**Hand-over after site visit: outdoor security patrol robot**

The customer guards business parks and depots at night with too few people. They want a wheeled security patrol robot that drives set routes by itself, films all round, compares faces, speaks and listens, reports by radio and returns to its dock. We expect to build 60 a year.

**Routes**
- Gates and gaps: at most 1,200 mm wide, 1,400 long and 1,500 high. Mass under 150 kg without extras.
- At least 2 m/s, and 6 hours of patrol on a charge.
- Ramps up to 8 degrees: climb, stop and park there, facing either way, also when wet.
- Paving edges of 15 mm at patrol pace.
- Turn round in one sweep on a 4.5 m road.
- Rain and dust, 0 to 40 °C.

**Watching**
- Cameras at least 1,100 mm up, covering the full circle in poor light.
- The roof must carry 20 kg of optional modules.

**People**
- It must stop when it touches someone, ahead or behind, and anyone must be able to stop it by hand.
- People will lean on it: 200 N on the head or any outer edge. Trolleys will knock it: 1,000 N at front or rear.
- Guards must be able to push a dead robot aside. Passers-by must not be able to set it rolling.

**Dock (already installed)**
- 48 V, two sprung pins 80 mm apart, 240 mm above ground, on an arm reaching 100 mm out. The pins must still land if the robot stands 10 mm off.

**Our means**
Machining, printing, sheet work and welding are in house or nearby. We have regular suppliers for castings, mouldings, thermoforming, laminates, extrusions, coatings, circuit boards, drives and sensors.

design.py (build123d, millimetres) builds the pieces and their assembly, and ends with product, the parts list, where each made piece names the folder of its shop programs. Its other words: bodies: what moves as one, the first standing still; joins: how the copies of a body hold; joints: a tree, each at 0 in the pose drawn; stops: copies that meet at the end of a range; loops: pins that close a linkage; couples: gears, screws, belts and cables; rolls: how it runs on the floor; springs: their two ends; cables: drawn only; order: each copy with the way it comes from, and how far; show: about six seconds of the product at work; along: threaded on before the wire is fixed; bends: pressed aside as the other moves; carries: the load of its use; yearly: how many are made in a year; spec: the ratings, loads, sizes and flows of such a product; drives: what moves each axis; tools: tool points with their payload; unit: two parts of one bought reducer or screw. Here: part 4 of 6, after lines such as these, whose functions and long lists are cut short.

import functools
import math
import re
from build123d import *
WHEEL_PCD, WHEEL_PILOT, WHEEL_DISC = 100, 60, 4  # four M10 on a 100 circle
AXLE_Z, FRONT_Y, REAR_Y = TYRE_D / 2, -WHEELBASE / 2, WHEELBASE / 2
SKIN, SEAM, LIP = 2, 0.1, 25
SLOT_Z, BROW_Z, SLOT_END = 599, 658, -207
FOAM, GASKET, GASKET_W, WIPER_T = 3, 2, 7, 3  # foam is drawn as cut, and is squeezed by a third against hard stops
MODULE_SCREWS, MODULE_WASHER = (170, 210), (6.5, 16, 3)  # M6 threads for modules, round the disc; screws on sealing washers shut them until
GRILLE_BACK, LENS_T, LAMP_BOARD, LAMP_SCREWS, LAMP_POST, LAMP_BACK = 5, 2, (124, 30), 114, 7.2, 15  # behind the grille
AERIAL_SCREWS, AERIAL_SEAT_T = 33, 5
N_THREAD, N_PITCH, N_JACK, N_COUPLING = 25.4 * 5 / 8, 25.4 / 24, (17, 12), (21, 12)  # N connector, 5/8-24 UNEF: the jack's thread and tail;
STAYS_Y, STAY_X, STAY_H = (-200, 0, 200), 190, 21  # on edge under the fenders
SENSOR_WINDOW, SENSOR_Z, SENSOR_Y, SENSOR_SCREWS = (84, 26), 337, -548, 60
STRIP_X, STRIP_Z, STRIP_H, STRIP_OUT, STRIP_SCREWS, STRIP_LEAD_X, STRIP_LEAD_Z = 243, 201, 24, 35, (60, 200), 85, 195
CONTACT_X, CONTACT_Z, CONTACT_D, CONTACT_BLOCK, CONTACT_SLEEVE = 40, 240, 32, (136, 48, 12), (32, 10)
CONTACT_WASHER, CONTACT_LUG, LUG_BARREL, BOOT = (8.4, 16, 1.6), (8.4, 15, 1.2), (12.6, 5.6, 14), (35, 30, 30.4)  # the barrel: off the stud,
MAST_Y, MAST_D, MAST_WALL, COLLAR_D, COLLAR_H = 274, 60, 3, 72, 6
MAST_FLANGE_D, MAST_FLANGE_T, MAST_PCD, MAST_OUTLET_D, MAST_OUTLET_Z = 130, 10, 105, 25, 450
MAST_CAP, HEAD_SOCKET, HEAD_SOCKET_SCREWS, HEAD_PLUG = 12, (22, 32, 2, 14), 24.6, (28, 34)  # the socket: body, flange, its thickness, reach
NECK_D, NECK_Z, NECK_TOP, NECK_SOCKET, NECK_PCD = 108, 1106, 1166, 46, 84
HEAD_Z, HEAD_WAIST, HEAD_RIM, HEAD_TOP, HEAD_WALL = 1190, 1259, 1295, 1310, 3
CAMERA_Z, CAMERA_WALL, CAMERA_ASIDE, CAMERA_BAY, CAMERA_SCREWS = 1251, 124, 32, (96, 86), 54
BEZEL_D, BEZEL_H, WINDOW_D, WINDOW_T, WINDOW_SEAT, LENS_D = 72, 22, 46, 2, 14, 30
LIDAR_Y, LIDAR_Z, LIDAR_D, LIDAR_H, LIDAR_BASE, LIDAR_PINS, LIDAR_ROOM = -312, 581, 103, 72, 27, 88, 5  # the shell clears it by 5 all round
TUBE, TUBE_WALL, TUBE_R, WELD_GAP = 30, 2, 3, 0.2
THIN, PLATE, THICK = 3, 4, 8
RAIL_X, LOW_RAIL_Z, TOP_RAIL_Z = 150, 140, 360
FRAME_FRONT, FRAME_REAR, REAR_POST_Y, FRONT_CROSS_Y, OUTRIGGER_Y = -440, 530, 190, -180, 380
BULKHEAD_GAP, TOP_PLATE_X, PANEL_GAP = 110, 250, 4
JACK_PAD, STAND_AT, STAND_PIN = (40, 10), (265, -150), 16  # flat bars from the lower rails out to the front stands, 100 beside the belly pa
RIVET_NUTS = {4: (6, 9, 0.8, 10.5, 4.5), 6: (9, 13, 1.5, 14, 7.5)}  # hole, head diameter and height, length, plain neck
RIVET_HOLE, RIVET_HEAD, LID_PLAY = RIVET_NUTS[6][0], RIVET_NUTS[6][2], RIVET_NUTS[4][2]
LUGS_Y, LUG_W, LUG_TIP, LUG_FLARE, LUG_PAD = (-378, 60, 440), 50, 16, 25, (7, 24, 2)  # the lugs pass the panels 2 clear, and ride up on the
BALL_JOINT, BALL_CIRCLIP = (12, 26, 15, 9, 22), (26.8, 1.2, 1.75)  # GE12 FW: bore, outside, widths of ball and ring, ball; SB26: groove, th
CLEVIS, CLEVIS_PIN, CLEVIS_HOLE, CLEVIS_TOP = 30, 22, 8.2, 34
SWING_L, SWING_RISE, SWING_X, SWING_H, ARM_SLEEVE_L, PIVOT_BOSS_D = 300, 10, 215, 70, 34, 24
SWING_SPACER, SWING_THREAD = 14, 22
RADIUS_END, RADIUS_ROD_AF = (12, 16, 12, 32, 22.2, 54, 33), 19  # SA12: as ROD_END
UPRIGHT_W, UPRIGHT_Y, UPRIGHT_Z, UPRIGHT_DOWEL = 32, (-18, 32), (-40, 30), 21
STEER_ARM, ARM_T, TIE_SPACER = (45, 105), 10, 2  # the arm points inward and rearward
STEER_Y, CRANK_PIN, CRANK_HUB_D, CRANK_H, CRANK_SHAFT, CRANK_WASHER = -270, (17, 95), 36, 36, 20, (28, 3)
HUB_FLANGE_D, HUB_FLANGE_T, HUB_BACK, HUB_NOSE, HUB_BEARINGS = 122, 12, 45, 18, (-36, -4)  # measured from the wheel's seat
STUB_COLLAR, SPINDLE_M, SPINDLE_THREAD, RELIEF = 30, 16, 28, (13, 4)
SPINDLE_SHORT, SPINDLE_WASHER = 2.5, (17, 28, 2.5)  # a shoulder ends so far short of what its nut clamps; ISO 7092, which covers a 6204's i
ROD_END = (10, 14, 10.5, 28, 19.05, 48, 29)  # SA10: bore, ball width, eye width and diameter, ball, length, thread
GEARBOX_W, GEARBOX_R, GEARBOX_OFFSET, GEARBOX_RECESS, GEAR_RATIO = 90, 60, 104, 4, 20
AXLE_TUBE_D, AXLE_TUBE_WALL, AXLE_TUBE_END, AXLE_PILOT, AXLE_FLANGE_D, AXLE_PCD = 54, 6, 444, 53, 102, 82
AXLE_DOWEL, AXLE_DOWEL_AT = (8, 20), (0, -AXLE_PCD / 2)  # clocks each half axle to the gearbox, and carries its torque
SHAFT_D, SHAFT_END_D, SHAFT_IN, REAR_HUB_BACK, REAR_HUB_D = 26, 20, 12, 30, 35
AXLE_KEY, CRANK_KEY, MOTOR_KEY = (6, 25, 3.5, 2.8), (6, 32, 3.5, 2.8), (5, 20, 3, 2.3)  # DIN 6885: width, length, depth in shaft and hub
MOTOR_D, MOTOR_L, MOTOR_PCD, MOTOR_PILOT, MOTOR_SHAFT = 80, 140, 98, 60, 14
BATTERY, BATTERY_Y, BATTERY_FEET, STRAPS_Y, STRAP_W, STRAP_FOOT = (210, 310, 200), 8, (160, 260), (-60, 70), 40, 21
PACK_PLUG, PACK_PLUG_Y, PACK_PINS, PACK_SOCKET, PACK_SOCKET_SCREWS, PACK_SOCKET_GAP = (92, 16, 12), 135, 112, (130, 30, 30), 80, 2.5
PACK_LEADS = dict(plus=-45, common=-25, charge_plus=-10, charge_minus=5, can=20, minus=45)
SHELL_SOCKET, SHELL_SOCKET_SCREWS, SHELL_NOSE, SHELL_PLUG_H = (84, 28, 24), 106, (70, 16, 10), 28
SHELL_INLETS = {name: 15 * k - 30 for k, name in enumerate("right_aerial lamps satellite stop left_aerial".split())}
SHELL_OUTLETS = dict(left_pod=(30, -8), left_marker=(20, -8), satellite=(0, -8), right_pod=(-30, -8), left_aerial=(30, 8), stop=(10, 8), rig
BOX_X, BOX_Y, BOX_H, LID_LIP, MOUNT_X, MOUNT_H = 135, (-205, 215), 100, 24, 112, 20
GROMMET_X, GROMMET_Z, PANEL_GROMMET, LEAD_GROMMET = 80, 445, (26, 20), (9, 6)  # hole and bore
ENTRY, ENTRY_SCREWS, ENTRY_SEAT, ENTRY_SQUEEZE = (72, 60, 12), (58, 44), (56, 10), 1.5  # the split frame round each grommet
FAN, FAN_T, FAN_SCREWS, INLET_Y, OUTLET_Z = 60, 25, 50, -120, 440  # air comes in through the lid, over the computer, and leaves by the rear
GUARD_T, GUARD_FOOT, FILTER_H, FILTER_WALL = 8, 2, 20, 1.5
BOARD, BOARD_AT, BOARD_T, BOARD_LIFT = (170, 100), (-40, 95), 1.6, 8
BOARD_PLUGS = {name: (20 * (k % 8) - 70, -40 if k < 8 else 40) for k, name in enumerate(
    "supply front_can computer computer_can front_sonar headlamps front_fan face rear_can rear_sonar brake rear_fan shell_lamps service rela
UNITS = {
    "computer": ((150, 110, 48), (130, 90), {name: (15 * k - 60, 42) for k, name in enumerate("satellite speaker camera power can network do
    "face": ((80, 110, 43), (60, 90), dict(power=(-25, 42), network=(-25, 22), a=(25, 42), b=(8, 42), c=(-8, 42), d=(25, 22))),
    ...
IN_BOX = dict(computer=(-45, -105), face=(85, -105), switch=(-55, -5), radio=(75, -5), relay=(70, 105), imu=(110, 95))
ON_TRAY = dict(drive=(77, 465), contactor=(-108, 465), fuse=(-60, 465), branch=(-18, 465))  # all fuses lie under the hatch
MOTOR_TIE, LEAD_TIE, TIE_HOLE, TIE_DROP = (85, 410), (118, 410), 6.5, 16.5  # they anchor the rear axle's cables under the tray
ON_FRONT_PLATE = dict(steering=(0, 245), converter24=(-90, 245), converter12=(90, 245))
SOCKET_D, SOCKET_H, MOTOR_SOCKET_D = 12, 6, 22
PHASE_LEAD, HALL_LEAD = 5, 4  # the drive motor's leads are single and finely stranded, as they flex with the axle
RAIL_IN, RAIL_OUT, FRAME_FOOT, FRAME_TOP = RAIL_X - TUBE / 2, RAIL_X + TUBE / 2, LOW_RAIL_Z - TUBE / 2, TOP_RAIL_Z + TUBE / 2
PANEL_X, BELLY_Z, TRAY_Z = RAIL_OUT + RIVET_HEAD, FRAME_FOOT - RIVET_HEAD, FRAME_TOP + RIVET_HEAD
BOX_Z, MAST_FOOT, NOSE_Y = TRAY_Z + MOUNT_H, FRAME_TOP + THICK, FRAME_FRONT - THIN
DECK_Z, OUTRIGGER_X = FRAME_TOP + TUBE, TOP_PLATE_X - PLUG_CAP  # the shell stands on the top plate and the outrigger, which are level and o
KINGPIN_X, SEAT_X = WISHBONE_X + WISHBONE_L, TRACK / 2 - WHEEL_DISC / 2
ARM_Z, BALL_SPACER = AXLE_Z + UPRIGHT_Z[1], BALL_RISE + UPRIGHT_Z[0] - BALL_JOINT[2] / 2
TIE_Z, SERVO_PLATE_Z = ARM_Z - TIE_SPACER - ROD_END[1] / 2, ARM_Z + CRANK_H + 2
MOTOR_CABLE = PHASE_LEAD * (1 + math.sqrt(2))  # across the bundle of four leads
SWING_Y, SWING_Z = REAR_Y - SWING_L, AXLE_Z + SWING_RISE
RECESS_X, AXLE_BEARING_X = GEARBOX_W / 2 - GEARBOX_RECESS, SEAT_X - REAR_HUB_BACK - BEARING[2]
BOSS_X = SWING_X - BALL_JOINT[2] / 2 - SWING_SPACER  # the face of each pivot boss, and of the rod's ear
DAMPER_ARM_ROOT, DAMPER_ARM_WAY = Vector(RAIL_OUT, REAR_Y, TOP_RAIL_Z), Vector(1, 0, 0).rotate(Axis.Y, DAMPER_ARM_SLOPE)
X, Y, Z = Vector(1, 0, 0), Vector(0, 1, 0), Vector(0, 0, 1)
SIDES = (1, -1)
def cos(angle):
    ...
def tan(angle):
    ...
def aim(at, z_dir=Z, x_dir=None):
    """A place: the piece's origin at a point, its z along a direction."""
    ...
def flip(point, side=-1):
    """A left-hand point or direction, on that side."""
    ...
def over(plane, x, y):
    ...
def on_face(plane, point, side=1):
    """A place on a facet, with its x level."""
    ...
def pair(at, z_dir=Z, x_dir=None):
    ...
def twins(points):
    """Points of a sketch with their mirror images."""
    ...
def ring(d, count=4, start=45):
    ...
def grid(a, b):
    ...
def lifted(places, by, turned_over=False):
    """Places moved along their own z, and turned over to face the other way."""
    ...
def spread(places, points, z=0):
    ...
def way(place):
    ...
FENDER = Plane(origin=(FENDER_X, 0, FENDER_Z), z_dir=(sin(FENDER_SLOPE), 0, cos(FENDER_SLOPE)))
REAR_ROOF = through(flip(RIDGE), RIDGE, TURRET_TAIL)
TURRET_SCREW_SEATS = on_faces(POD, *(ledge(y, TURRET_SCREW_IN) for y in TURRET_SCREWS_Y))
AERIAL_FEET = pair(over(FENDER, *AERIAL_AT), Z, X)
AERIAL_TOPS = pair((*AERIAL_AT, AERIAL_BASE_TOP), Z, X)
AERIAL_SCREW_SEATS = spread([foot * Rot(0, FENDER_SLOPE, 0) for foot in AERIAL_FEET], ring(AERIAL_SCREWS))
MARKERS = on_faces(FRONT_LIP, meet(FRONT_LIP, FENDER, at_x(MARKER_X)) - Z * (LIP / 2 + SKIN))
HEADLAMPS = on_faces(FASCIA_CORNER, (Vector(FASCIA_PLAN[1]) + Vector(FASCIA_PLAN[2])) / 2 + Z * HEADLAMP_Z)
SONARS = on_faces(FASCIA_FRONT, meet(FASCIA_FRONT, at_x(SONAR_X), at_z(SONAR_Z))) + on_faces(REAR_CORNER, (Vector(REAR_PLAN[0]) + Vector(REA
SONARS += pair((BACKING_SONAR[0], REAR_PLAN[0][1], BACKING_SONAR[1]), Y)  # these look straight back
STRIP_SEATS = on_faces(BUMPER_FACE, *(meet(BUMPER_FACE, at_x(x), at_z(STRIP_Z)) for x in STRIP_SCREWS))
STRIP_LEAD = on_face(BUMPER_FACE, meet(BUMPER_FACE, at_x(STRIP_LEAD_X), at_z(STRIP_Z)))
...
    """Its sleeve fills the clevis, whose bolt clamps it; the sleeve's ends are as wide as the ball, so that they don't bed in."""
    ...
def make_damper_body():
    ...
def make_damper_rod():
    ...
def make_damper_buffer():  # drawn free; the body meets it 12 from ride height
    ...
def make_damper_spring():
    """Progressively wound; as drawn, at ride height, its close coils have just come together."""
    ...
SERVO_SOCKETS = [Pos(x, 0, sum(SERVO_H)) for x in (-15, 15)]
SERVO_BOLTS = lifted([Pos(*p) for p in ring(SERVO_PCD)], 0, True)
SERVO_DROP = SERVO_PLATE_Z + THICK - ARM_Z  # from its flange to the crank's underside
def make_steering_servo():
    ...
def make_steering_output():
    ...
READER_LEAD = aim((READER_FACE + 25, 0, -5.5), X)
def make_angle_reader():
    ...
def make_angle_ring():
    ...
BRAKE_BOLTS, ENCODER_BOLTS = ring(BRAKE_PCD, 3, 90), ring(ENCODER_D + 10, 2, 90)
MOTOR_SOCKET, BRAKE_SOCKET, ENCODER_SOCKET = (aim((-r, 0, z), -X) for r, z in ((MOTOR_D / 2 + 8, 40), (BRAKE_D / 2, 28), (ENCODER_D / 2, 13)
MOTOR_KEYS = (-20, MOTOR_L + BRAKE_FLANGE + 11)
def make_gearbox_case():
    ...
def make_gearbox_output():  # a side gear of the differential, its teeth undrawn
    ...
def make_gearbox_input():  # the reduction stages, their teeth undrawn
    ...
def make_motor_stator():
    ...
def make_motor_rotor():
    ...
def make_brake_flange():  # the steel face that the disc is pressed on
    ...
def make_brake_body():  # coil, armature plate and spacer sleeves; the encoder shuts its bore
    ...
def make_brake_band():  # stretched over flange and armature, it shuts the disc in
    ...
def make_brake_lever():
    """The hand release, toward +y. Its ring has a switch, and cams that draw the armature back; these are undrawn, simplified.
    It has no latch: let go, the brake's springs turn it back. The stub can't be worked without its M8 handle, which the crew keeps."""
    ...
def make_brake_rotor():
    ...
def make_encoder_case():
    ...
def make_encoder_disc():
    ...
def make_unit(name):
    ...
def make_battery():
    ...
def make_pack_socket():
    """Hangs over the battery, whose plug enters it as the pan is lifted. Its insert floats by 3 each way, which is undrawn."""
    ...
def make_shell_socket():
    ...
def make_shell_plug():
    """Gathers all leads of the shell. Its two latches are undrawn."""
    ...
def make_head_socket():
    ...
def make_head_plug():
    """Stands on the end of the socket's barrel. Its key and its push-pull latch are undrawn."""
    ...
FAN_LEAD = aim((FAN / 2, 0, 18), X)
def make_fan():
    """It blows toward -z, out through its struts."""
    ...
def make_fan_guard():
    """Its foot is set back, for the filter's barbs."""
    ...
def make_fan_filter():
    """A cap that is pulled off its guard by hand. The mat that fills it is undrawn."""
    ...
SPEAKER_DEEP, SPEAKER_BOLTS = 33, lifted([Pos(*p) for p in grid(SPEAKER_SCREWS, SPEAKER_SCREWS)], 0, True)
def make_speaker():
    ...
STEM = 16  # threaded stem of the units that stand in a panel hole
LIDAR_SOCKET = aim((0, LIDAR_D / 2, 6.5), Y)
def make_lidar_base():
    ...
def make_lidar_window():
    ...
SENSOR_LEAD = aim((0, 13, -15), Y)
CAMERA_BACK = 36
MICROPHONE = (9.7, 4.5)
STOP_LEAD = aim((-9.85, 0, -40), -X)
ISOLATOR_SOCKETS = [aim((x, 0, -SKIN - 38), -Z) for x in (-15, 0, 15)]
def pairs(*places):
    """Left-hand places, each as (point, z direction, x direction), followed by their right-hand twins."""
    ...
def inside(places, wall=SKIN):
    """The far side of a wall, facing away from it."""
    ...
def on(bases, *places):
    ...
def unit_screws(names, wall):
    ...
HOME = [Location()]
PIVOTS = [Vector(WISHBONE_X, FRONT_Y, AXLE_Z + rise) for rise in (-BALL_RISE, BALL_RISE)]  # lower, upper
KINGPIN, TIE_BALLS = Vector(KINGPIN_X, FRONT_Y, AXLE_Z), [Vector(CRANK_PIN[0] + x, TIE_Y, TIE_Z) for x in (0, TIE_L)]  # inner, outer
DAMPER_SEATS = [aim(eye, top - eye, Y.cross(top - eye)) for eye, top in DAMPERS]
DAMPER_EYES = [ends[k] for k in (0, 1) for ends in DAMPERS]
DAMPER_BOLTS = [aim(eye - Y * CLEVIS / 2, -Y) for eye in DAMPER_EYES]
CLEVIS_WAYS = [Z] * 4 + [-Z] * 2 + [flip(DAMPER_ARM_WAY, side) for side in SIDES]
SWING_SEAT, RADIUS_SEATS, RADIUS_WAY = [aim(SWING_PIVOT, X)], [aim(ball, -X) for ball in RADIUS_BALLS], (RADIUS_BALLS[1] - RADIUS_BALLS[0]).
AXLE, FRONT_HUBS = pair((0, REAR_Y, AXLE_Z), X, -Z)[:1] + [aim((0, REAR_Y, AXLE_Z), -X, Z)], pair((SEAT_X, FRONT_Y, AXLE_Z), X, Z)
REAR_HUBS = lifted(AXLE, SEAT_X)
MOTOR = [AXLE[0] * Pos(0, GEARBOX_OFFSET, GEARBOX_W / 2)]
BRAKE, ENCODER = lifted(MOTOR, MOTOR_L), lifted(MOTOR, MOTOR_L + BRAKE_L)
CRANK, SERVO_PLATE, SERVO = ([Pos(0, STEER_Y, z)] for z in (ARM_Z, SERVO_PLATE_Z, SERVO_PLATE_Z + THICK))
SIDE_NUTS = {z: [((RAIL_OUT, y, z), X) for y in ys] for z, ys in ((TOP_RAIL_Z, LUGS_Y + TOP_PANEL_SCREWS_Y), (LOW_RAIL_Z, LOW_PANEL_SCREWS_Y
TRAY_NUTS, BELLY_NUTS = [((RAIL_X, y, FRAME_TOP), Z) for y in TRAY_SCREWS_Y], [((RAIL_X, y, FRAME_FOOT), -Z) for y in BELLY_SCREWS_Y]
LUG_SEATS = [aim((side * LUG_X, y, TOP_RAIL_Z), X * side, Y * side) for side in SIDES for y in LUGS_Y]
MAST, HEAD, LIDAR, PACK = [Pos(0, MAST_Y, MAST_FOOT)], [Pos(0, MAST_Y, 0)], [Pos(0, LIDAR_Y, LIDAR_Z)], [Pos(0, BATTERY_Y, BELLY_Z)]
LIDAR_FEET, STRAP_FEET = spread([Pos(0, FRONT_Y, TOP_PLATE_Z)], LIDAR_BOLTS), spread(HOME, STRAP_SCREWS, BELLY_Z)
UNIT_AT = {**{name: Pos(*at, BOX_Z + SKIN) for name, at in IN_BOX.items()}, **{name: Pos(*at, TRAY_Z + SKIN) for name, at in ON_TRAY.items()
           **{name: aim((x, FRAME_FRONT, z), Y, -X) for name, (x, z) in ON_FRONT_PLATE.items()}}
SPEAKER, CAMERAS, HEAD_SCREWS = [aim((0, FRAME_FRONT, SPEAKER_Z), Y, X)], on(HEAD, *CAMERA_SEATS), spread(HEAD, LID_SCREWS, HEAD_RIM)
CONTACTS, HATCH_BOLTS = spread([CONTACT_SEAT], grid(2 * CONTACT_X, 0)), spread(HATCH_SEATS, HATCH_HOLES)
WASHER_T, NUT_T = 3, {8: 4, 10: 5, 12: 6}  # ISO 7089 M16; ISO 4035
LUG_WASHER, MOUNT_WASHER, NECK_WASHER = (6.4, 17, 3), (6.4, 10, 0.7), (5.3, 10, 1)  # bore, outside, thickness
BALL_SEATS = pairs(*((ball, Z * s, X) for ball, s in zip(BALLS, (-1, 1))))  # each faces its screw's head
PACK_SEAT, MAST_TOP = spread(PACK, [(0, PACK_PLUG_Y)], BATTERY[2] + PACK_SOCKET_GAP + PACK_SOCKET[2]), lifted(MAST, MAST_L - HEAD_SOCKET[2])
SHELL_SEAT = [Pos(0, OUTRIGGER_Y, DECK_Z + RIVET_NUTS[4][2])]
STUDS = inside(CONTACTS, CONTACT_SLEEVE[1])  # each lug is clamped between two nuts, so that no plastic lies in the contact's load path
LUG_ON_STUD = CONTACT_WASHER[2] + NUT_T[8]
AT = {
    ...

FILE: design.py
    "Jack pad": pair((*STAND_AT, FRAME_FOOT), Z, X),
    "Pivot boss": pair((BOSS_X, SWING_Y, SWING_Z), X),
    "Damper arm": [aim(flip(DAMPER_ARM_ROOT, side), flip(DAMPER_ARM_WAY.cross(Y), side), -Y * side) for side in SIDES],
    "Clevis": [aim(eye - towards * CLEVIS_PIN, towards, Y.cross(towards)) for eye, towards in zip(DAMPER_EYES, CLEVIS_WAYS)],
    "Upper rail nut": pairs(*SIDE_NUTS[TOP_RAIL_Z], *TRAY_NUTS),
    "Lower rail nut": pairs(*SIDE_NUTS[LOW_RAIL_Z], *BELLY_NUTS),
    "Cross tube nut": spread(HOME, BOX_MOUNTS, FRAME_TOP),
    "Outrigger nut": spread(SHELL_SEAT, grid(SHELL_SOCKET_SCREWS, 0), -RIVET_NUTS[4][2]),
    "Front plate nut": inside(FASCIA_SEATS, THIN),
    "Rear plate nut": inside(REAR_SEATS, SKIN + THIN),
    "Top plate nut": inside(LIDAR_FEET, 0),
    "Rail plug": pair((RAIL_X, REAR_POST_Y + TUBE / 2, LOW_RAIL_Z), Y, X),
    "Outrigger plug": pair((OUTRIGGER_X, OUTRIGGER_Y, FRAME_TOP + TUBE / 2), X, Y),
    # Front suspension
    "Wishbone plate": pairs(*((pivot, Z, X) for pivot in PIVOTS)),
    "Pivot tube": pairs(*((pivot, Y) for pivot in PIVOTS)),
    "Ball boss": BALL_SEATS,
    "Wishbone bush": pairs(*((pivot + Y * s * PIVOT_TUBE_L / 2, Y * s) for pivot in PIVOTS for s in SIDES)),
    "Pivot pin": pairs(*((pivot, Y) for pivot in PIVOTS)),
    "Pivot screw": pairs(*((pivot + Y * s * (BULKHEAD_GAP / 2 + PLATE), Y * s) for pivot in PIVOTS for s in SIDES)),
    "Ball joint": BALL_SEATS,
    "Ball joint ball": BALL_SEATS,
    "Ball circlip": lifted(BALL_SEATS, BALL_GROOVE[1]),
    "Ball spacer": lifted(BALL_SEATS, -BALL_JOINT[2] / 2 - BALL_SPACER),
    "Ball screw": lifted(BALL_SEATS, BALL_JOINT[2] / 2),
    "Damper body": DAMPER_SEATS,
    "Damper rod": DAMPER_SEATS,
    "Damper spring": DAMPER_SEATS,
    "Damper buffer": DAMPER_SEATS,
    "Damper ball": [aim(eye, Y) for eye in DAMPER_EYES],
    "Damper bolt": DAMPER_BOLTS,
    "Damper nut": inside(DAMPER_BOLTS, CLEVIS),
    # Knuckles and front hubs
    "Upright": [Pos(flip(KINGPIN, side)) for side in SIDES],
    "Stub axle": pair(KINGPIN, X),
    "Stub washer": pair(KINGPIN - X * UPRIGHT_W / 2, -X),
    "Stub nut": pair(KINGPIN - X * (UPRIGHT_W / 2 + WASHER_T), -X, Y),
    "Arm dowel": pair((KINGPIN_X, FRONT_Y + UPRIGHT_DOWEL, ARM_Z - ARM_T)),
    "Steering arm": [aim((side * KINGPIN_X, FRONT_Y, ARM_Z + ARM_T / 2), Z * side, X * side) for side in SIDES],
    "Front hub": FRONT_HUBS,
    "Hub bearing outer ring": on(FRONT_HUBS, *(Pos(0, 0, z) for z in HUB_BEARINGS)),
    "Hub bearing inner ring": on(FRONT_HUBS, *(Pos(0, 0, z) for z in HUB_BEARINGS)),
    "Bearing spacer": lifted(FRONT_HUBS, HUB_BEARINGS[1] - BEARING_GAP),
    "Hub seal": lifted(FRONT_HUBS, -HUB_BACK),
    "Spindle washer": pair(KINGPIN + X * SPINDLE_END, X),
    "Spindle nut": pair(KINGPIN + X * (SPINDLE_END + SPINDLE_WASHER[2]), X),
    "Dust cap": lifted(FRONT_HUBS, HUB_NOSE),
    # Steering
    "Steering servo": SERVO,
    "Steering output": SERVO,
    "Servo screw": lifted(on(SERVO, *SERVO_BOLTS), THICK),
    "Crank key": on(SERVO, key_seat(CRANK_SHAFT, CRANK_KEY, (CRANK_H + 1) / 2 - SERVO_DROP)),
    "Crank": CRANK,
    "Crank washer": inside(CRANK, 0),
    "Crank screw": inside(CRANK, CRANK_WASHER[1]),
    "Angle ring": SERVO_PLATE,
    "Angle reader": SERVO_PLATE,
    "Reader screw": inside(spread(SERVO_PLATE, [(READER_X, y) for _, y in grid(0, READER_SCREWS)]), 11),
    "Tie rod": pair(TIE_BALLS[0] + X * TIE_ROD_IN, X, Y),
    "Tie rod nut": pairs(*((ball - X * s * TIE_ROD_IN, X * s, Y) for ball, s in zip(TIE_BALLS, (-1, 1)))),
    "Tie rod end": pairs(*((ball, Z, X * s) for ball, s in zip(TIE_BALLS, (-1, 1)))),
    "Tie rod ball": pairs(*((ball, Z) for ball in TIE_BALLS)),
    "Tie spacer": pairs(*((ball + Z * (ARM_Z - TIE_Z), -Z) for ball in TIE_BALLS)),
    "Tie screw": pairs(*((ball - Z * ROD_END[1] / 2, -Z) for ball in TIE_BALLS)),
    # Rear axle
    "Gearbox case": AXLE[:1],
    "Gearbox input": lifted(MOTOR, -GEARBOX_W / 2),
    "Gearbox output": AXLE,
    "Motor stator": MOTOR,
    "Motor rotor": MOTOR,
    "Motor key": on(MOTOR, *(key_seat(MOTOR_SHAFT, MOTOR_KEY, z) for z in MOTOR_KEYS)),
    "Motor screw": spread(MOTOR, ring(MOTOR_PCD), 10),
    "Brake rotor": BRAKE,
    "Brake flange": BRAKE,
    "Brake body": BRAKE,
    "Brake band": BRAKE,
    "Brake lever": on(BRAKE, Rot(0, 0, 90)),
    "Brake screw": spread(ENCODER, BRAKE_BOLTS),
    "Encoder disc": ENCODER,
    "Encoder case": ENCODER,
    "Encoder screw": spread(ENCODER, ENCODER_BOLTS, 3),
    "Axle tube": pair((0, REAR_Y, AXLE_Z), X, Z),
    "Axle flange": lifted(AXLE, GEARBOX_W / 2),
    "Flange screw": spread(AXLE, ring(AXLE_PCD), GEARBOX_W / 2 + THICK),
    "Flange dowel": spread(AXLE, [AXLE_DOWEL_AT], GEARBOX_W / 2 + THICK - AXLE_DOWEL[1]),
    "Trailing arm": [Pos(SWING_X, REAR_Y, AXLE_Z)],
    "Arm sleeve": SWING_SEAT,
    "Arm plug": [aim((SWING_X, REAR_Y + y, AXLE_Z), Y * s, X) for y, s in zip(SWING_ENDS, (-1, 1))],
    "Swing joint": SWING_SEAT,
    "Swing joint ball": SWING_SEAT,
    "Swing circlip": lifted(SWING_SEAT, BALL_GROOVE[1]),
    "Rod ear": [aim((-BOSS_X, REAR_Y, AXLE_Z), -X, -Y)],
    "Radius rod": [aim(RADIUS_BALLS[0] + RADIUS_WAY * RADIUS_ROD_IN, RADIUS_WAY, X)],
    "Radius rod nut": [aim(ball - RADIUS_WAY * s * RADIUS_ROD_IN, RADIUS_WAY * s, X) for ball, s in zip(RADIUS_BALLS, (-1, 1))],
    "Radius rod end": [aim(ball, X, RADIUS_WAY * s) for ball, s in zip(RADIUS_BALLS, (-1, 1))],
    "Radius rod ball": RADIUS_SEATS,
    "Swing spacer": lifted(SWING_SEAT, -BALL_JOINT[2] / 2 - SWING_SPACER) + lifted(RADIUS_SEATS, -RADIUS_END[1] / 2 - SWING_SPACER),
    "Swing bolt": lifted(SWING_SEAT, BALL_JOINT[2] / 2) + lifted(RADIUS_SEATS, RADIUS_END[1] / 2),
    "Half shaft": AXLE,
    "Axle key": on(AXLE, *(key_seat(SHAFT_END_D, AXLE_KEY, z) for z in SHAFT_KEYS)),
    "Axle bearing outer ring": lifted(AXLE, AXLE_BEARING_X),
    "Axle bearing inner ring": lifted(AXLE, AXLE_BEARING_X),
    "Circlip": lifted(AXLE, CIRCLIP_GROOVE[0]),
    "Axle seal": lifted(AXLE, AXLE_TUBE_END, True),
    "Rear hub": REAR_HUBS,
    "Hub washer": lifted(REAR_HUBS, REAR_HUB_NOSE),
    "Hub nut": lifted(REAR_HUBS, REAR_HUB_NOSE + WASHER_T),
    # Wheels: front left, front right, rear left, rear right
    "Rim": lifted(FRONT_HUBS + REAR_HUBS, WHEEL_DISC / 2),
    "Tyre": lifted(FRONT_HUBS + REAR_HUBS, WHEEL_DISC / 2),
    "Wheel bolt": spread(FRONT_HUBS + REAR_HUBS, ring(WHEEL_PCD), WHEEL_DISC),
    # Battery and power
    "Belly pan": [Pos(0, 0, BELLY_Z)],
    "Belly screw": lifted(pairs(*BELLY_NUTS), RIVET_HEAD + THIN),
    "Battery": PACK,
    "Pack socket": PACK_SEAT,
    "Pack socket screw": spread(PACK_SEAT, grid(PACK_SOCKET_SCREWS, 0), PLATE),
    "Strap pad": spread(HOME, twins([(STRAP_PAD_X, y) for y in STRAPS_Y]), BELLY_Z + BATTERY[2]),
    "Battery strap": [Pos(0, y, BELLY_Z) for y in STRAPS_Y],
    "Strap nut": inside(STRAP_FEET, THIN),
    "Strap screw": lifted(STRAP_FEET, THIN),
    "Power tray": [Pos(0, 0, TRAY_Z)],
    "Tray screw": lifted(pairs(*TRAY_NUTS), RIVET_HEAD + SKIN),
    "Drive controller": [UNIT_AT["drive"]],
    "Contactor": [UNIT_AT["contactor"]],
    "Fuse holder": [UNIT_AT["fuse"]],
    "Branch fuses": [UNIT_AT["branch"]],
    "Cable tie": [Pos(*LEAD_TIE, TRAY_Z)],
    "Motor cable tie": [Pos(*MOTOR_TIE, TRAY_Z)],
    "Shell socket": SHELL_SEAT,
    "Shell socket screw": spread(SHELL_SEAT, grid(SHELL_SOCKET_SCREWS, 0), PLATE),
    "Shell plug": lifted(SHELL_SEAT, SHELL_SOCKET[2]),
    "Power unit screw": unit_screws(ON_TRAY, SKIN),
    "Steering driver": [UNIT_AT["steering"]],
    "Converter 24 V": [UNIT_AT["converter24"]],
    "Converter 12 V": [UNIT_AT["converter12"]],
    "Loudspeaker": SPEAKER,
    "Front unit screw": unit_screws(ON_FRONT_PLATE, THIN) + lifted(on(SPEAKER, *SPEAKER_BOLTS), THIN),
    # Control box
    "Rubber mount": spread(HOME, BOX_MOUNTS, TRAY_Z),
    "Control box": HOME,
    "Mount washer": spread(HOME, BOX_MOUNTS, BOX_Z + SKIN),
    "Mount screw": spread(HOME, BOX_MOUNTS, BOX_Z + SKIN + MOUNT_WASHER[2]),
    "Computer": [UNIT_AT["computer"]],
    "Face processor": [UNIT_AT["face"]],
    "Network switch": [UNIT_AT["switch"]],
    "Radio": [UNIT_AT["radio"]],
    "Safety relay": [UNIT_AT["relay"]],
    "Inertial unit": [UNIT_AT["imu"]],
    "Box unit screw": unit_screws(IN_BOX, SKIN),
    "Standoff": STANDOFFS,
    "Chassis board": [Pos(*BOARD_AT, BOX_Z + BOARD_LIFT)],
    "Board screw": lifted(STANDOFFS, BOARD_LIFT + BOARD_T),
    "Fan": lifted([INLET], -SKIN - FAN_T) + inside([OUTLET]),  # the first has its struts toward the room and blows in; the second has them on the wall and blows out
    "Fan guard": FAN_SEATS,
    "Fan filter": [INLET],
    "Fan screw": spread(FAN_SEATS, FAN_BOLTS, GUARD_T),
    "Fan nut": inside(spread(FAN_SEATS, FAN_BOLTS), SKIN + FAN_T),
    "Grommet": GROMMETS,
    "Entry frame": on(GROMMETS, Rot(0, 0, 0), Rot(0, 0, 180)),
    "Entry nut": inside(ENTRY_BOLTS),
    "Entry screw": lifted(ENTRY_BOLTS, ENTRY[2]),
    "Lead grommet": [aim((STRIP_LEAD_X, NOSE_Y, STRIP_LEAD_Z), -Y)],
    "Box nut": LID_SEATS,
    "Box lid": HOME,
    "Box gasket": lifted(HOME, BOX_Z + BOX_H + GASKET),
    "Box lid screw": lifted(LID_SEATS, SKIN + LID_PLAY),
    # Lidar, mast and head
    "Lidar bracket": HOME,
    "Bracket screw": lifted(LIDAR_FEET, PLATE + SKIN),
    "Lidar base": LIDAR,
    "Lidar window": LIDAR,
    "Lidar screw": inside(LIDAR),
    "Mast": MAST,
    "Mast flange": MAST,
    "Mast dowel": spread(MAST, [MAST_DOWEL], -THICK),
    "Mast screw": spread(MAST, ring(MAST_PCD), MAST_FLANGE_T),
    "Mast cap": MAST_TOP,
    "Head socket": MAST_TOP,
    "Head socket screw": spread(MAST_TOP, grid(HEAD_SOCKET_SCREWS, HEAD_SOCKET_SCREWS), HEAD_SOCKET[2]),
    "Head plug": lifted(MAST_TOP, HEAD_SOCKET[3]),
    "Mast collar": [Pos(over(REAR_ROOF, 0, MAST_Y))],
    "Neck": lifted(HEAD, NECK_Z),
    "Neck set screw": lifted(on(lifted(HEAD, NECK_Z), *NECK_GRUBS[:2]), MAST_D / 2 + NECK_GRUB),
    "Neck pin screw": lifted(on(lifted(HEAD, NECK_Z), NECK_GRUBS[2]), MAST_D / 2 + NECK_GRUB),
    "Head housing": HEAD,
    "Neck washer": spread(HEAD, NECK_BOLTS, NECK_TOP + 6),
    "Neck screw": spread(HEAD, NECK_BOLTS, NECK_TOP + 6 + NECK_WASHER[2]),
    "Camera": lifted(CAMERAS, -HEAD_WALL),
    "Camera screw": inside(spread(CAMERAS, grid(CAMERA_SCREWS, 0)), HEAD_WALL + 3),
    "Bezel": CAMERAS,
    "Camera window": lifted(CAMERAS, WINDOW_SEAT),
    "Microphone": inside(on(HEAD, PORT), HEAD_WALL + 1),
    "Head insert": HEAD_SCREWS,
    "Head gasket": HEAD,
    "Head lid": HEAD,
    "Head lid screw": lifted(HEAD_SCREWS, GASKET + 5),
    # Panels, fascia and bumper
    "Side panel": [aim((side * (PANEL_X + SKIN / 2), 0, 0), X, Y) for side in SIDES],
    "Nose panel": [aim((side * (PANEL_X + SKIN / 2), 0, 0), X, Y) for side in SIDES],
    "Well panel": [aim((side * (PANEL_X + SKIN / 2), 0, 0), X, Y) for side in SIDES],
    "Lug pad": lifted(LUG_SEATS, -LUG_PAD[2]),
    "Panel grommet": pair((PANEL_X + SKIN, *SIDE_LEAD), X),
    "Panel screw": lifted(pairs(*SIDE_NUTS[TOP_RAIL_Z][len(LUGS_Y):], *SIDE_NUTS[LOW_RAIL_Z]), RIVET_HEAD + SKIN),
    "Apron": HOME,
    "Fascia": HOME,
    "Fascia screw": lifted(FASCIA_SEATS, SKIN),
    "Depth camera": [SENSOR_SEAT],
    "Depth camera screw": spread([SENSOR_SEAT], grid(SENSOR_SCREWS, 0), SKIN),
    "Headlamp": HEADLAMPS,
    "Headlamp nut": inside(HEADLAMPS),
    "Sonar": SONARS,
    "Sonar nut": inside(SONARS),
    "Bumper": HOME,
    "Bumper bracket": HOME,
    "Bumper bolt": lifted(BUMPER_SEATS, THIN),
    "Bumper nut": inside(BUMPER_SEATS, THIN),
    "Switch strip": [*HOME, REAR_STRIP],
    "Strip screw": inside(STRIP_SEATS + REAR_STRIP_SEATS, THIN),
    "Rear panel": HOME,
    "Rear panel screw": REAR_SEATS[2:],
    "Rear bumper": HOME,
    "Rear bumper screw": lifted(REAR_SEATS[:2], THIN),
    "Contact block": [CONTACT_SEAT],
    "Contact block screw": inside(spread([CONTACT_SEAT], CONTACT_SCREWS)),
    "Charging contact": lifted(CONTACTS, CONTACT_BLOCK[2]),
    "Contact washer": STUDS,
    "Contact back nut": lifted(STUDS, CONTACT_WASHER[2]),
    "Contact lug": lifted(STUDS, LUG_ON_STUD),
    "Contact nut": lifted(STUDS, LUG_ON_STUD + CONTACT_LUG[2]),
    "Contact boot": inside(CONTACTS),
    "Dock camera": [DOCK_CAMERA],
    "Dock camera nut": inside([DOCK_CAMERA]),
    "Reset button": [RESET_BUTTON],
    "Reset button head": [RESET_BUTTON],
    "Reset button nut": inside([RESET_BUTTON]),
    "Isolator": [ISOLATOR],
    "Isolator key": [ISOLATOR],
    "Isolator nut": [ISOLATOR],
    # Shell
    **{name: HOME for name in ("Left fender", "Right fender", "Hood", "Rear hood", "Left pod", "Right pod", "Left turret side", "Right turret side", "Roof", "Chin", "Slot liner", "Soffit",
                               "Left tail trim", "Right tail trim")},
    "Deck lug": LUG_SEATS,
    "Deck rest": [aim((0, y, DECK_Z), -Y * side, X * side) for side in SIDES for y in (FRONT_Y, OUTRIGGER_Y)],
    "Fender stay": [aim(flip(over(FENDER.offset(-SKIN - SEAM), STAY_X, y), side), -Y * side, flip(FENDER.z_dir.cross(-Y), side)) for side in SIDES for y in STAYS_Y],
    "Lug washer": lifted(LUG_SEATS, THIN),
    "Lug screw": lifted(LUG_SEATS, THIN + LUG_WASHER[2]),
    "Turret nut": lifted(TURRET_SCREW_SEATS, SKIN),
    "Turret screw": inside(TURRET_SCREW_SEATS),
    "Hatch nut": inside(HATCH_BOLTS),
    "Hatch gasket": HATCH_SEATS,
    "Hatch spacer": HATCH_BOLTS,
    "Hatch": lifted(HATCH_SEATS, GASKET),
    "Hatch screw": lifted(HATCH_BOLTS, GASKET + THIN),
    "Mast wiper": [on_face(REAR_ROOF, over(REAR_ROOF.offset(-SKIN), 0, MAST_Y)) * Rot(180, 0, 0)],
    "Lidar wiper": [Pos(0, LIDAR_Y, SLOT_Z)],
    "Satellite disc": [DISC],
    "Disc nut": inside([DISC]),
    "Roof nut": inside(MODULE_SEATS),
    "Roof washer": MODULE_SEATS,
    "Roof screw": lifted(MODULE_SEATS, MODULE_WASHER[2]),
    "Badge": [BADGE],
    "Left grille": GRILLES[:1],
    "Right grille": GRILLES[1:],
    "Lamp lens": [GRILLES[0] * Pos(0, 0, -GRILLE_BACK - LENS_T), GRILLES[1] * Pos(0, 0, -GRILLE_BACK) * Rot(0, 180, 0)],
    "Lamp board": lifted(GRILLES, -LAMP_BACK - BOARD_T),
    "Lamp board screw": inside(spread(GRILLES, grid(LAMP_SCREWS, 0)), LAMP_BACK + BOARD_T),
    "Marker lamp": MARKERS,
    "Marker nut": inside(MARKERS),

    "Aerial base": AERIAL_FEET,
    "Aerial base screw": inside(AERIAL_SCREW_SEATS),
    "Aerial": AERIAL_TOPS,
    "Aerial jack": lifted(AERIAL_TOPS, -AERIAL_SEAT_T),
    "Aerial nut": AERIAL_TOPS,
    "Stop button": [STOP_BUTTON],
    "Stop button head": [STOP_BUTTON],
    "Stop button nut": inside([STOP_BUTTON]),
    "Stop button contacts": [STOP_BUTTON],
}


def placed(name, piece):
    return [place * piece for place in AT[name]]


# ---------------------------------------------------------------- cables

BEND = 3.3  # a cable's bend radius, in diameters
RED_WIRE, BLACK_WIRE, ORANGE_WIRE, GREY_WIRE, BLUE_WIRE, YELLOW_WIRE = (f"{colour} rubber" for colour in ("red", "black", "orange", "grey", "blue", "yellow"))


def socket(unit, name):
    size, _, plugs = UNITS[unit]
    return UNIT_AT[unit] * Pos(*plugs[name], size[2] + SOCKET_H)


def plug(name):
    return AT["Chassis board"][0] * Pos(*BOARD_PLUGS[name], BOARD_T)


def port(name, place):
    """A socket on the one copy of a piece."""
    return AT[name][0] * place * Pos(0, 0, SOCKET_H)


def pole(name):
    """Where a lead leaves the pack's socket."""
    return PACK_SEAT[0] * aim((PACK_LEADS[name], PACK_SOCKET[1] / 2, -20), Y)


def inlet(name):
    """Where a lead of the frame enters the shell's socket."""
    return SHELL_SEAT[0] * aim((SHELL_INLETS[name], -SHELL_SOCKET[1] / 2, 14), -Y)


def outlet(name):
    """Where a lead of the shell leaves its plug."""
    return AT["Shell plug"][0] * Pos(*SHELL_OUTLETS[name], SHELL_PLUG_H)


def under_head(x, y):
    return MAST_TOP[0] * aim((x, y, -HEAD_SOCKET[3]), -Z)


def in_head(x, y):
    return AT["Head plug"][0] * Pos(x, y, HEAD_PLUG[1] - 9)


def lug(number):
    return AT["Contact lug"][number - 1] * Pos(0, -LUG_BARREL[0], LUG_BARREL[2])


def back(name, number=1, deep=STEM, aside=0):
    """Where a lead leaves the back of a copy."""
    return AT[name][number - 1] * Pos(aside, 0, -deep) * Rot(180, 0, 0)


def corners_of(d, start, route, end):
    """A route names its corners in turn, each by the coordinates that change; a letter alone takes the far end's."""
    first, last = (place.position + way(place) * (BEND * d + 2) for place in (start, end))
    corners = [start.position, first]
    for word in route.replace("|", "").split():
        given = dict(re.findall(r"([xyz])(-?[\d.]*)", word))
        corners.append(Vector(*(now if axis not in given else float(given[axis] or goal) for axis, now, goal in zip("xyz", corners[-1], last))))
    return [*corners, last, end.position]


def cable(d, finish, start, route, end):
    """A cable with rounded corners. Those before a bar in the route move with the rear axle; the stretch at the bar hangs free."""
    corners, held = corners_of(d, start, route, end), len(route.split("|")[0].split()) + 2 if "|" in route else 0
    points = [(0, corners[0], way(start))]
    for k, (before, corner, after) in enumerate(zip(corners, corners[1:], corners[2:]), 1):
        a, b = (corner - before).normalized(), (after - corner).normalized()
        if (half := a.get_angle(b) / 2) > 0.1:
            reach, bulge = BEND * d * tan(half), (b - a).normalized() * BEND * d * (1 / cos(half) - 1)
            points += [(k, corner - a * reach, a), *[(k, corner + bulge, a + b)] * (half > 25), (k, corner + b * reach, b)]
    points.append((len(corners), corners[-1], -way(end)))
    return {"d": d, "finish": finish, "through": [["rear axle" if k < held else "frame", [round(v, 2) for v in at], [round(v, 3) + 0 for v in heading.normalized()]] for k, at, heading in points]}


def four_leads(sizes, middle):
    """A bundle of leads, two by two round the way of a cable that keeps its x."""
    return [{**middle, "d": d, "through": [[body, [round(v, 2) for v in Vector(at) + X * a + X.cross(Vector(heading)) * b], heading] for body, at, heading in middle["through"]]}
            for d, (a, b) in zip(sizes, grid(max(sizes), max(sizes)))]


CABLES = [
    # 48 V
    cable(7, RED_WIRE, pole("plus"), "x-85y310 z440", socket("fuse", "battery")),
    cable(7, RED_WIRE, socket("fuse", "load"), "xy355z435 z", port("Isolator", ISOLATOR_SOCKETS[0])),
    cable(7, RED_WIRE, port("Isolator", ISOLATOR_SOCKETS[2]), "xy360z365 z", socket("contactor", "feed")),
    cable(7, RED_WIRE, socket("contactor", "drive"), "", socket("drive", "plus")),
    cable(7, BLACK_WIRE, socket("drive", "minus"), "x100 y295 z x", pole("minus")),
    cable(7, RED_WIRE, socket("contactor", "steering"), "x-70y", socket("branch", "steering_in")),
    cable(4, RED_WIRE, socket("branch", "steering_out"), "y405 x-75 y235z390 y-200 z335 y-315 x y", socket("steering", "plus")),
    cable(4, BLACK_WIRE, socket("steering", "minus"), "", socket("converter24", "steering")),
    cable(7, RED_WIRE, port("Isolator", ISOLATOR_SOCKETS[1]), "x-65y360 z", socket("branch", "converters_in")),
    cable(4, RED_WIRE, socket("branch", "converters_out"), "y410 x-160 y-355 x z", socket("converter24", "plus")),
    cable(5, BLACK_WIRE, socket("converter24", "minus"), "z335 y z300 x", pole("common")),
    cable(5, GREY_WIRE, socket("converter24", "loop"), "z265 x", socket("converter12", "feed")),
    cable(4, RED_WIRE, lug(1), "x55y315z y", socket("branch", "charge_in")),
    cable(4, RED_WIRE, socket("branch", "charge_out"), "x50 y345 xz", pole("charge_plus")),
    cable(4, BLACK_WIRE, lug(2), "z x", pole("charge_minus")),
    # Drives
    *four_leads([PHASE_LEAD] * 3 + [HALL_LEAD], cable(MOTOR_CABLE, ORANGE_WIRE, port("Motor stator", MOTOR_SOCKET), "| y490 z360 y290 z", socket("drive", "motor"))),
    cable(4, GREY_WIRE, port("Encoder case", ENCODER_SOCKET), "z215 y420 x120.2 | y510 z360 y360 x90 z x", socket("drive", "encoder")),
    cable(4, BLACK_WIRE, port("Brake body", BRAKE_SOCKET), "z245 x115.8 | y495 z360 y365 z330 y310 z415 x z445 y", plug("brake")),
    cable(6, ORANGE_WIRE, socket("steering", "motor"), "x45 y z", port("Steering servo", SERVO_SOCKETS[0])),
    cable(4, GREY_WIRE, socket("steering", "encoder"), "z x", port("Steering servo", SERVO_SOCKETS[1])),
    cable(3, GREY_WIRE, socket("steering", "angle"), "y-345 x80 y-295", AT["Angle reader"][0] * READER_LEAD),
    # CAN bus
    cable(4, BLUE_WIRE, pole("can"), "y360 z x", socket("drive", "pack")),
    cable(4, BLUE_WIRE, socket("drive", "can"), "z435 x75 y310 x-70 y x", plug("rear_can")),
    cable(4, BLUE_WIRE, socket("steering", "can"), "y-345 x-60 z445 y-180 x z475 y-10 z435 y", plug("front_can")),
    cable(4, BLUE_WIRE, socket("computer", "can"), "y-35 x-80 y x", plug("computer_can")),
    # 24 V and 12 V
    cable(6, GREY_WIRE, socket("converter24", "out"), "y-345 x-115 z445 x-70 y-180 z490 x y", plug("supply")),
    cable(5, BLACK_WIRE, socket("converter12", "switch"), "x115 z465 x80 y-75 x y", socket("switch", "power")),
    cable(5, BLACK_WIRE, socket("converter12", "radio"), "z455 x70 y-105 x105 y x", socket("radio", "power")),
    cable(4, BLACK_WIRE, plug("computer"), "z440 x-105 y-35 x z", socket("computer", "power")),
    cable(4, BLACK_WIRE, plug("face"), "z x", socket("face", "power")),
    cable(3, BLACK_WIRE, plug("front_fan"), "yz475", AT["Fan"][0] * FAN_LEAD),
    cable(3, BLACK_WIRE, plug("rear_fan"), "z y", AT["Fan"][1] * FAN_LEAD),
    # Stop circuit
    cable(4, YELLOW_WIRE, plug("relay"), "z y", socket("relay", "board")),
    cable(4, YELLOW_WIRE, socket("relay", "button"), "z465 x40 y190 x80 y305 x z", inlet("stop")),
    cable(3, YELLOW_WIRE, socket("relay", "reset"), "z475 y195 x90 z455 y285 x y355 z370 y", back("Reset button")),
    cable(3, YELLOW_WIRE, inside([STRIP_LEAD], 0)[0], "x85y-500z195 y-380 x105 z445 x y-65 z465 y", socket("relay", "strip")),
    cable(3, YELLOW_WIRE, inside([REAR_STRIP_LEAD], 0)[0], "x-85y515 z208 x128 z335 y352 z445 y270 x90 y180 z470 x", socket("relay", "rear_strip")),
    cable(4, YELLOW_WIRE, socket("relay", "coil"), "z476 x100 z445 y248 z490 y290 x35", socket("contactor", "coil")),
    cable(3, YELLOW_WIRE, socket("relay", "inhibit"), "x90 z435 y290 x135 y520 x y", socket("drive", "inhibit")),
    # Lamps and sonars; each row is looped through
    cable(4, BLACK_WIRE, plug("shell_lamps"), "z455 x-70 y x", inlet("lamps")),
    cable(3, BLACK_WIRE, plug("headlamps"), "z435 y0 x35 y-185 x70 y-435 z y", back("Headlamp", 1, aside=3)),
    cable(3, BLACK_WIRE, back("Headlamp", 1, aside=-3), "z315 y-485 x y", back("Headlamp", 2)),
    cable(3, GREY_WIRE, plug("front_sonar"), "z495 x-70 y-190 z455 y-435 x-50 z355 y x", back("Sonar", 2, aside=-3)),
    cable(3, GREY_WIRE, back("Sonar", 2, aside=3), "y-490 x", back("Sonar", 1)),
    cable(3, GREY_WIRE, plug("rear_sonar"), "z435 y250 z x-160 y", back("Sonar", 4, aside=3)),
    cable(3, GREY_WIRE, back("Sonar", 4, aside=-3), "x-145 y z", back("Sonar", 6, aside=3)),
    cable(3, GREY_WIRE, back("Sonar", 6, aside=-3), "x-60 z270 x", back("Sonar", 5, aside=3)),
    cable(3, GREY_WIRE, back("Sonar", 5, aside=-3), "y z", back("Sonar", 3)),
    # Network, sensors and aerials
    cable(4, BLUE_WIRE, socket("switch", "computer"), "z475 x-85 y x", socket("computer", "network")),
    cable(4, BLUE_WIRE, socket("switch", "face"), "z495 y x", socket("face", "network")),
    cable(4, BLUE_WIRE, socket("switch", "radio"), "y-45 x", socket("radio", "network")),
    cable(5, BLUE_WIRE, socket("switch", "lidar"), "z465 x-125 y-185 x-80 y x", AT["Lidar base"][0] * LIDAR_SOCKET),
    cable(3, GREY_WIRE, socket("computer", "imu"), "y5 z x", socket("imu", "data")),
    cable(3, BLACK_WIRE, socket("computer", "satellite"), "z495 x-80 y205 z464 y x", inlet("satellite")),
    cable(4, GREY_WIRE, socket("computer", "camera"), "z470 x-40 y-165 z435 x-70 y-435 z x", SENSOR_SEAT * SENSOR_LEAD),
    cable(4, GREY_WIRE, socket("computer", "dock"), "z495 y200 x-60 z445 y345 z370 x y", back("Dock camera")),
    cable(3, BLACK_WIRE, socket("computer", "speaker"), "z470 y-175 z445 y-250 z465 x z", SPEAKER[0] * Pos(0, 0, SPEAKER_DEEP)),
    cable(4, BLACK_WIRE, socket("radio", "left"), "z455 y130 x80 y280 z x", inlet("left_aerial")),
    cable(4, BLACK_WIRE, socket("radio", "right"), "z455 y80 x-80 y280 z x", inlet("right_aerial")),
    # The shell's own loom, which lifts off with it
    cable(3, BLACK_WIRE, outlet("left_pod"), "z475 x175 z443 y x", back("Lamp board", 1, 0)),
    cable(3, BLACK_WIRE, outlet("right_pod"), "x-180 z443 y x", back("Lamp board", 2, 0)),
    cable(3, BLACK_WIRE, outlet("left_marker"), "z493 y395 x140 z428 y372 x180 y-205 x210 z408 x295 y z", back("Marker lamp", 1, aside=-2)),
    cable(3, BLACK_WIRE, back("Marker lamp", 1, aside=2), "y-435 x215 y", back("Marker lamp", 2)),
    cable(3, BLACK_WIRE, outlet("satellite"), "z515 x-105 y z", back("Satellite disc")),
    cable(4, BLACK_WIRE, outlet("left_aerial"), "z490 x140 z433 x175 y z400 x", back("Aerial jack", 1, N_JACK[1])),
    cable(4, BLACK_WIRE, outlet("right_aerial"), "z490 x-140 z433 x-175 y z400 x", back("Aerial jack", 2, N_JACK[1])),
    cable(4, YELLOW_WIRE, outlet("stop"), "y490 z x40 y", AT["Stop button"][0] * STOP_LEAD),
    # In the head, and down the mast
    cable(3, BLACK_WIRE, back("Camera", 1, CAMERA_BACK), "xy", in_head(5, -5)),
    cable(3, BLACK_WIRE, back("Camera", 2, CAMERA_BACK), "xy", in_head(5, 5)),
    cable(3, BLACK_WIRE, back("Camera", 3, CAMERA_BACK), "xy", in_head(-5, 5)),
    cable(3, BLACK_WIRE, back("Camera", 4, CAMERA_BACK), "xy", in_head(-5, -5)),
    cable(3, GREY_WIRE, AT["Microphone"][0] * Pos(0, 0, MICROPHONE[1]), "y", in_head(0, 0)),
    cable(3, BLACK_WIRE, under_head(5, -5), "z455 x70 y200 z495 y x", socket("face", "a")),
    cable(3, BLACK_WIRE, under_head(5, 5), "z455 x70 z435 y195 z490 y x", socket("face", "b")),
    cable(3, BLACK_WIRE, under_head(-5, 5), "z445 x60 z425 y240 z445 y-10 x40 z470 y x", socket("face", "c")),
    cable(3, BLACK_WIRE, under_head(-5, -5), "z445 x80 y-55 z465 y x", socket("face", "d")),
    cable(3, GREY_WIRE, under_head(0, 0), "z475 x80z425 y180 x", socket("computer", "microphone")),
]


if __name__ == "__main__":
    assembly = Compound(children=[
        *placed("Bulkhead", make_bulkhead()),  # Bulkhead
        *placed("Servo plate", make_servo_plate()),  # Servo plate
        *placed("Upper rail", make_upper_rail()),  # Upper rail
        *placed("Lower rail", make_lower_rail()),  # Lower rail
        *placed("Post", make_post()),  # Post
        *placed("Cross tube", make_cross_tube()),  # Cross tube
        *placed("Outrigger", make_outrigger()),  # Outrigger
        *placed("Front plate", make_front_plate()),  # Front plate
        *placed("Rear plate", make_rear_plate()),  # Rear plate
        *placed("Top plate", make_top_plate()),  # Top plate
        *placed("Mast plate", make_mast_plate()),  # Mast plate
        *placed("Pack plate", make_pack_plate()),  # Pack plate
        *placed("Jack pad", make_jack_pad()),  # Jack pad
        *placed("Pivot boss", make_pivot_boss()),  # Pivot boss
        *placed("Damper arm", make_damper_arm()),  # Damper arm
        *placed("Clevis", make_clevis()),  # Clevis
        *placed("Upper rail nut", make_rivet_nut(6)),  # Upper rail nut
        *placed("Lower rail nut", make_rivet_nut(6)),  # Lower rail nut
        *placed("Cross tube nut", make_rivet_nut(6)),  # Cross tube nut
        *placed("Outrigger nut", make_rivet_nut(4)),  # Outrigger nut
        *placed("Front plate nut", make_clinch_nut(6)),  # Front plate nut
        *placed("Rear plate nut", make_clinch_nut(6)),  # Rear plate nut
        *placed("Top plate nut", make_clinch_nut(6)),  # Top plate nut
        *placed("Rail plug", make_tube_plug(TUBE)),  # Rail plug
        *placed("Outrigger plug", make_tube_plug(TUBE)),  # Outrigger plug
        *placed("Wishbone plate", make_wishbone_plate()),  # Wishbone plate
        *placed("Pivot tube", make_pivot_tube()),  # Pivot tube
        *placed("Ball boss", make_ball_boss()),  # Ball boss
        *placed("Wishbone bush", make_bush()),  # Wishbone bush
        *placed("Pivot pin", make_pivot_pin()),  # Pivot pin
        *placed("Pivot screw", make_cap_screw(8, 20)),  # Pivot screw
        *placed("Ball joint", make_ball_joint()),  # Ball joint
        *placed("Ball joint ball", make_ball(*BALL_JOINT[::2])),  # Ball joint ball
        *placed("Ball circlip", make_ball_circlip()),  # Ball circlip
        *placed("Ball spacer", make_ball_spacer()),  # Ball spacer
        *placed("Ball screw", make_cap_screw(12, 50)),  # Ball screw
        *placed("Damper body", make_damper_body()),  # Damper body
        *placed("Damper rod", make_damper_rod()),  # Damper rod
        *placed("Damper spring", make_damper_spring()),  # Damper spring
        *placed("Damper buffer", make_damper_buffer()),  # Damper buffer
        *placed("Damper ball", make_damper_ball()),  # Damper ball
        *placed("Damper bolt", make_cap_screw(8, 45)),  # Damper bolt
        *placed("Damper nut", make_nut(8, 6.8, 2.4)),  # Damper nut
        *placed("Upright", make_upright()),  # Upright
        *placed("Stub axle", make_stub_axle()),  # Stub axle
        *placed("Stub washer", make_ring(17, 30, WASHER_T)),  # Stub washer
        *placed("Stub nut", make_nut(16, 14.8, 4.8)),  # Stub nut
        *placed("Arm dowel", make_dowel(8, 20)),  # Arm dowel
        *placed("Steering arm", make_steering_arm()),  # Steering arm
        *placed("Front hub", make_front_hub()),  # Front hub
        *placed("Hub bearing outer ring", make_outer_ring()),  # Hub bearing outer ring
        *placed("Hub bearing inner ring", make_inner_ring()),  # Hub bearing inner ring
        *placed("Bearing spacer", make_bearing_spacer()),  # Bearing spacer
        *placed("Hub seal", make_seal(STUB_COLLAR)),  # Hub seal
        *placed("Spindle washer", make_ring(*SPINDLE_WASHER)),  # Spindle washer
        *placed("Spindle nut", make_nut(16, 14.8, 4.8)),  # Spindle nut
        *placed("Dust cap", make_dust_cap()),  # Dust cap
        *placed("Steering servo", make_steering_servo()),  # Steering servo
        *placed("Steering output", make_steering_output()),  # Steering output
        *placed("Servo screw", make_cap_screw(6, 20)),  # Servo screw
        *placed("Crank key", make_key(CRANK_KEY)),  # Crank key
        *placed("Crank", make_crank()),  # Crank
        *placed("Crank washer", make_crank_washer()),  # Crank washer
        *placed("Crank screw", make_button_screw(6, 16)),  # Crank screw
        *placed("Angle ring", make_angle_ring()),  # Angle ring
        *placed("Angle reader", make_angle_reader()),  # Angle reader
        *placed("Reader screw", make_button_screw(3, 16)),  # Reader screw
        *placed("Tie rod", make_tie_rod()),  # Tie rod
        *placed("Tie rod nut", make_nut(10, NUT_T[10])),  # Tie rod nut
        *placed("Tie rod end", make_rod_end(ROD_END)),  # Tie rod end
        *placed("Tie rod ball", make_ball(*ROD_END[:2], ROD_END[4])),  # Tie rod ball
        *placed("Tie spacer", make_tie_spacer()),  # Tie spacer
        *placed("Tie screw", make_cap_screw(10, 30)),  # Tie screw
        *placed("Gearbox case", make_gearbox_case()),  # Gearbox case
        *placed("Gearbox input", make_gearbox_input()),  # Gearbox input
        *placed("Gearbox output", make_gearbox_output()),  # Gearbox output
        *placed("Motor stator", make_motor_stator()),  # Motor stator
        *placed("Motor rotor", make_motor_rotor()),  # Motor rotor
        *placed("Motor key", make_key(MOTOR_KEY)),  # Motor key
        *placed("Motor screw", make_cap_screw(6, 25)),  # Motor screw
        *placed("Brake rotor", make_brake_rotor()),  # Brake rotor
        *placed("Brake flange", make_brake_flange()),  # Brake flange
        *placed("Brake body", make_brake_body()),  # Brake body
        *placed("Brake band", make_brake_band()),  # Brake band
        *placed("Brake lever", make_brake_lever()),  # Brake lever
        *placed("Brake screw", make_cap_screw(5, 60)),  # Brake screw
        *placed("Encoder disc", make_encoder_disc()),  # Encoder disc
        *placed("Encoder case", make_encoder_case()),  # Encoder case
        *placed("Encoder screw", make_button_screw(3, 8)),  # Encoder screw
        *placed("Axle tube", make_axle_tube()),  # Axle tube
        *placed("Axle flange", make_axle_flange()),  # Axle flange
        *placed("Flange screw", make_cap_screw(8, 25)),  # Flange screw
        *placed("Flange dowel", make_dowel(*AXLE_DOWEL)),  # Flange dowel
        *placed("Trailing arm", make_trailing_arm()),  # Trailing arm
        *placed("Arm sleeve", make_arm_sleeve()),  # Arm sleeve
        *placed("Arm plug", make_tube_plug(SWING_H)),  # Arm plug
        *placed("Swing joint", make_ball_joint()),  # Swing joint
        *placed("Swing joint ball", make_ball(*BALL_JOINT[::2])),  # Swing joint ball
        *placed("Swing circlip", make_ball_circlip()),  # Swing circlip
        *placed("Rod ear", make_rod_ear()),  # Rod ear
        *placed("Radius rod", make_radius_rod()),  # Radius rod
        *placed("Radius rod nut", make_nut(12, NUT_T[12])),  # Radius rod nut
        *placed("Radius rod end", make_rod_end(RADIUS_END)),  # Radius rod end
        *placed("Radius rod ball", make_ball(*RADIUS_END[:2], RADIUS_END[4])),  # Radius rod ball
        *placed("Swing spacer", make_swing_spacer()),  # Swing spacer
        *placed("Swing bolt", make_cap_screw(12, 45)),  # Swing bolt
        *placed("Half shaft", make_half_shaft()),  # Half shaft
        *placed("Axle key", make_key(AXLE_KEY)),  # Axle key
        *placed("Axle bearing outer ring", make_outer_ring()),  # Axle bearing outer ring
        *placed("Axle bearing inner ring", make_inner_ring()),  # Axle bearing inner ring
        *placed("Circlip", make_circlip()),  # Circlip
        *placed("Axle seal", make_seal(REAR_HUB_D)),  # Axle seal
        *placed("Rear hub", make_rear_hub()),  # Rear hub
        *placed("Hub washer", make_ring(17, 30, WASHER_T)),  # Hub washer
        *placed("Hub nut", make_nut(16, 14.8, 4.8)),  # Hub nut
        *placed("Rim", make_rim()),  # Rim
        *placed("Tyre", make_tyre()),  # Tyre
        *placed("Wheel bolt", make_wheel_bolt()),  # Wheel bolt
        *placed("Belly pan", make_belly_pan()),  # Belly pan
        *placed("Belly screw", make_button_screw(6, 20)),  # Belly screw
        *placed("Battery", make_battery()),  # Battery
        *placed("Pack socket", make_pack_socket()),  # Pack socket
        *placed("Pack socket screw", make_button_screw(4, 10)),  # Pack socket screw
        *placed("Strap pad", make_strap_pad()),  # Strap pad
        *placed("Battery strap", make_battery_strap()),  # Battery strap
        *placed("Strap nut", make_clinch_nut(5)),  # Strap nut
        *placed("Strap screw", make_button_screw(5, 8)),  # Strap screw
        *placed("Power tray", make_power_tray()),  # Power tray
        *placed("Tray screw", make_button_screw(6, 20)),  # Tray screw
        *placed("Drive controller", make_unit("drive")),  # Drive controller
        *placed("Contactor", make_unit("contactor")),  # Contactor
        *placed("Fuse holder", make_unit("fuse")),  # Fuse holder
        *placed("Branch fuses", make_unit("branch")),  # Branch fuses
        *placed("Cable tie", make_cable_tie(9)),  # Cable tie
        *placed("Motor cable tie", make_cable_tie(MOTOR_CABLE)),  # Motor cable tie
        *placed("Shell socket", make_shell_socket()),  # Shell socket
        *placed("Shell socket screw", make_button_screw(4, 16)),  # Shell socket screw
        *placed("Shell plug", make_shell_plug()),  # Shell plug
        *placed("Power unit screw", make_button_screw(4, 8)),  # Power unit screw
        *placed("Steering driver", make_unit("steering")),  # Steering driver
        *placed("Converter 24 V", make_unit("converter24")),  # Converter 24 V
        *placed("Converter 12 V", make_unit("converter12")),  # Converter 12 V
        *placed("Loudspeaker", make_speaker()),  # Loudspeaker
        *placed("Front unit screw", make_button_screw(4, 8)),  # Front unit screw
        *placed("Rubber mount", make_rubber_mount()),  # Rubber mount
        *placed("Control box", make_control_box()),  # Control box
        *placed("Mount washer", make_ring(*MOUNT_WASHER)),  # Mount washer
        *placed("Mount screw", make_button_screw(6, 8)),  # Mount screw
        *placed("Computer", make_unit("computer")),  # Computer
        *placed("Face processor", make_unit("face")),  # Face processor
        *placed("Network switch", make_unit("switch")),  # Network switch
        *placed("Radio", make_unit("radio")),  # Radio
        *placed("Safety relay", make_unit("relay")),  # Safety relay
        *placed("Inertial unit", make_unit("imu")),  # Inertial unit
        *placed("Box unit screw", make_button_screw(4, 8)),  # Box unit screw
        *placed("Standoff", make_ring(3, 4.2, BOARD_LIFT)),  # Standoff
        *placed("Chassis board", make_chassis_board()),  # Chassis board
        *placed("Board screw", make_button_screw(3, 8)),  # Board screw
        *placed("Fan", make_fan()),  # Fan
        *placed("Fan guard", make_fan_guard()),  # Fan guard
        *placed("Fan filter", make_fan_filter()),  # Fan filter
        *placed("Fan screw", make_cap_screw(4, 45)),  # Fan screw
        *placed("Fan nut", make_nut(4, 3.2, 1.8)),  # Fan nut
        *placed("Grommet", make_box_grommet()),  # Grommet
        *placed("Entry frame", make_entry_frame()),  # Entry frame
        *placed("Entry nut", make_clinch_nut(4)),  # Entry nut
        *placed("Entry screw", make_button_screw(4, 16)),  # Entry screw
        *placed("Lead grommet", make_grommet(*LEAD_GROMMET, THIN)),  # Lead grommet
        *placed("Box nut", make_rivet_nut(4)),  # Box nut
        *placed("Box lid", make_box_lid()),  # Box lid
        *placed("Box gasket", make_box_gasket()),  # Box gasket
        *placed("Box lid screw", make_button_screw(4, 12)),  # Box lid screw
        *placed("Lidar bracket", make_lidar_bracket()),  # Lidar bracket
        *placed("Bracket screw", make_button_screw(6, 12)),  # Bracket screw
        *placed("Lidar base", make_lidar_base()),  # Lidar base
        *placed("Lidar window", make_lidar_window()),  # Lidar window
        *placed("Lidar screw", make_button_screw(6, 12)),  # Lidar screw
        *placed("Mast", make_mast()),  # Mast
        *placed("Mast flange", make_mast_flange()),  # Mast flange
        *placed("Mast dowel", make_dowel(6, 16)),  # Mast dowel
        *placed("Mast screw", make_cap_screw(8, 20)),  # Mast screw
        *placed("Mast cap", make_mast_cap()),  # Mast cap
        *placed("Head socket", make_head_socket()),  # Head socket
        *placed("Head socket screw", make_tapping_screw()),  # Head socket screw
        *placed("Head plug", make_head_plug()),  # Head plug
        *placed("Mast collar", make_mast_collar()),  # Mast collar
        *placed("Neck", make_neck()),  # Neck
        *placed("Neck set screw", make_set_screw(NECK_GRUB)),  # Neck set screw
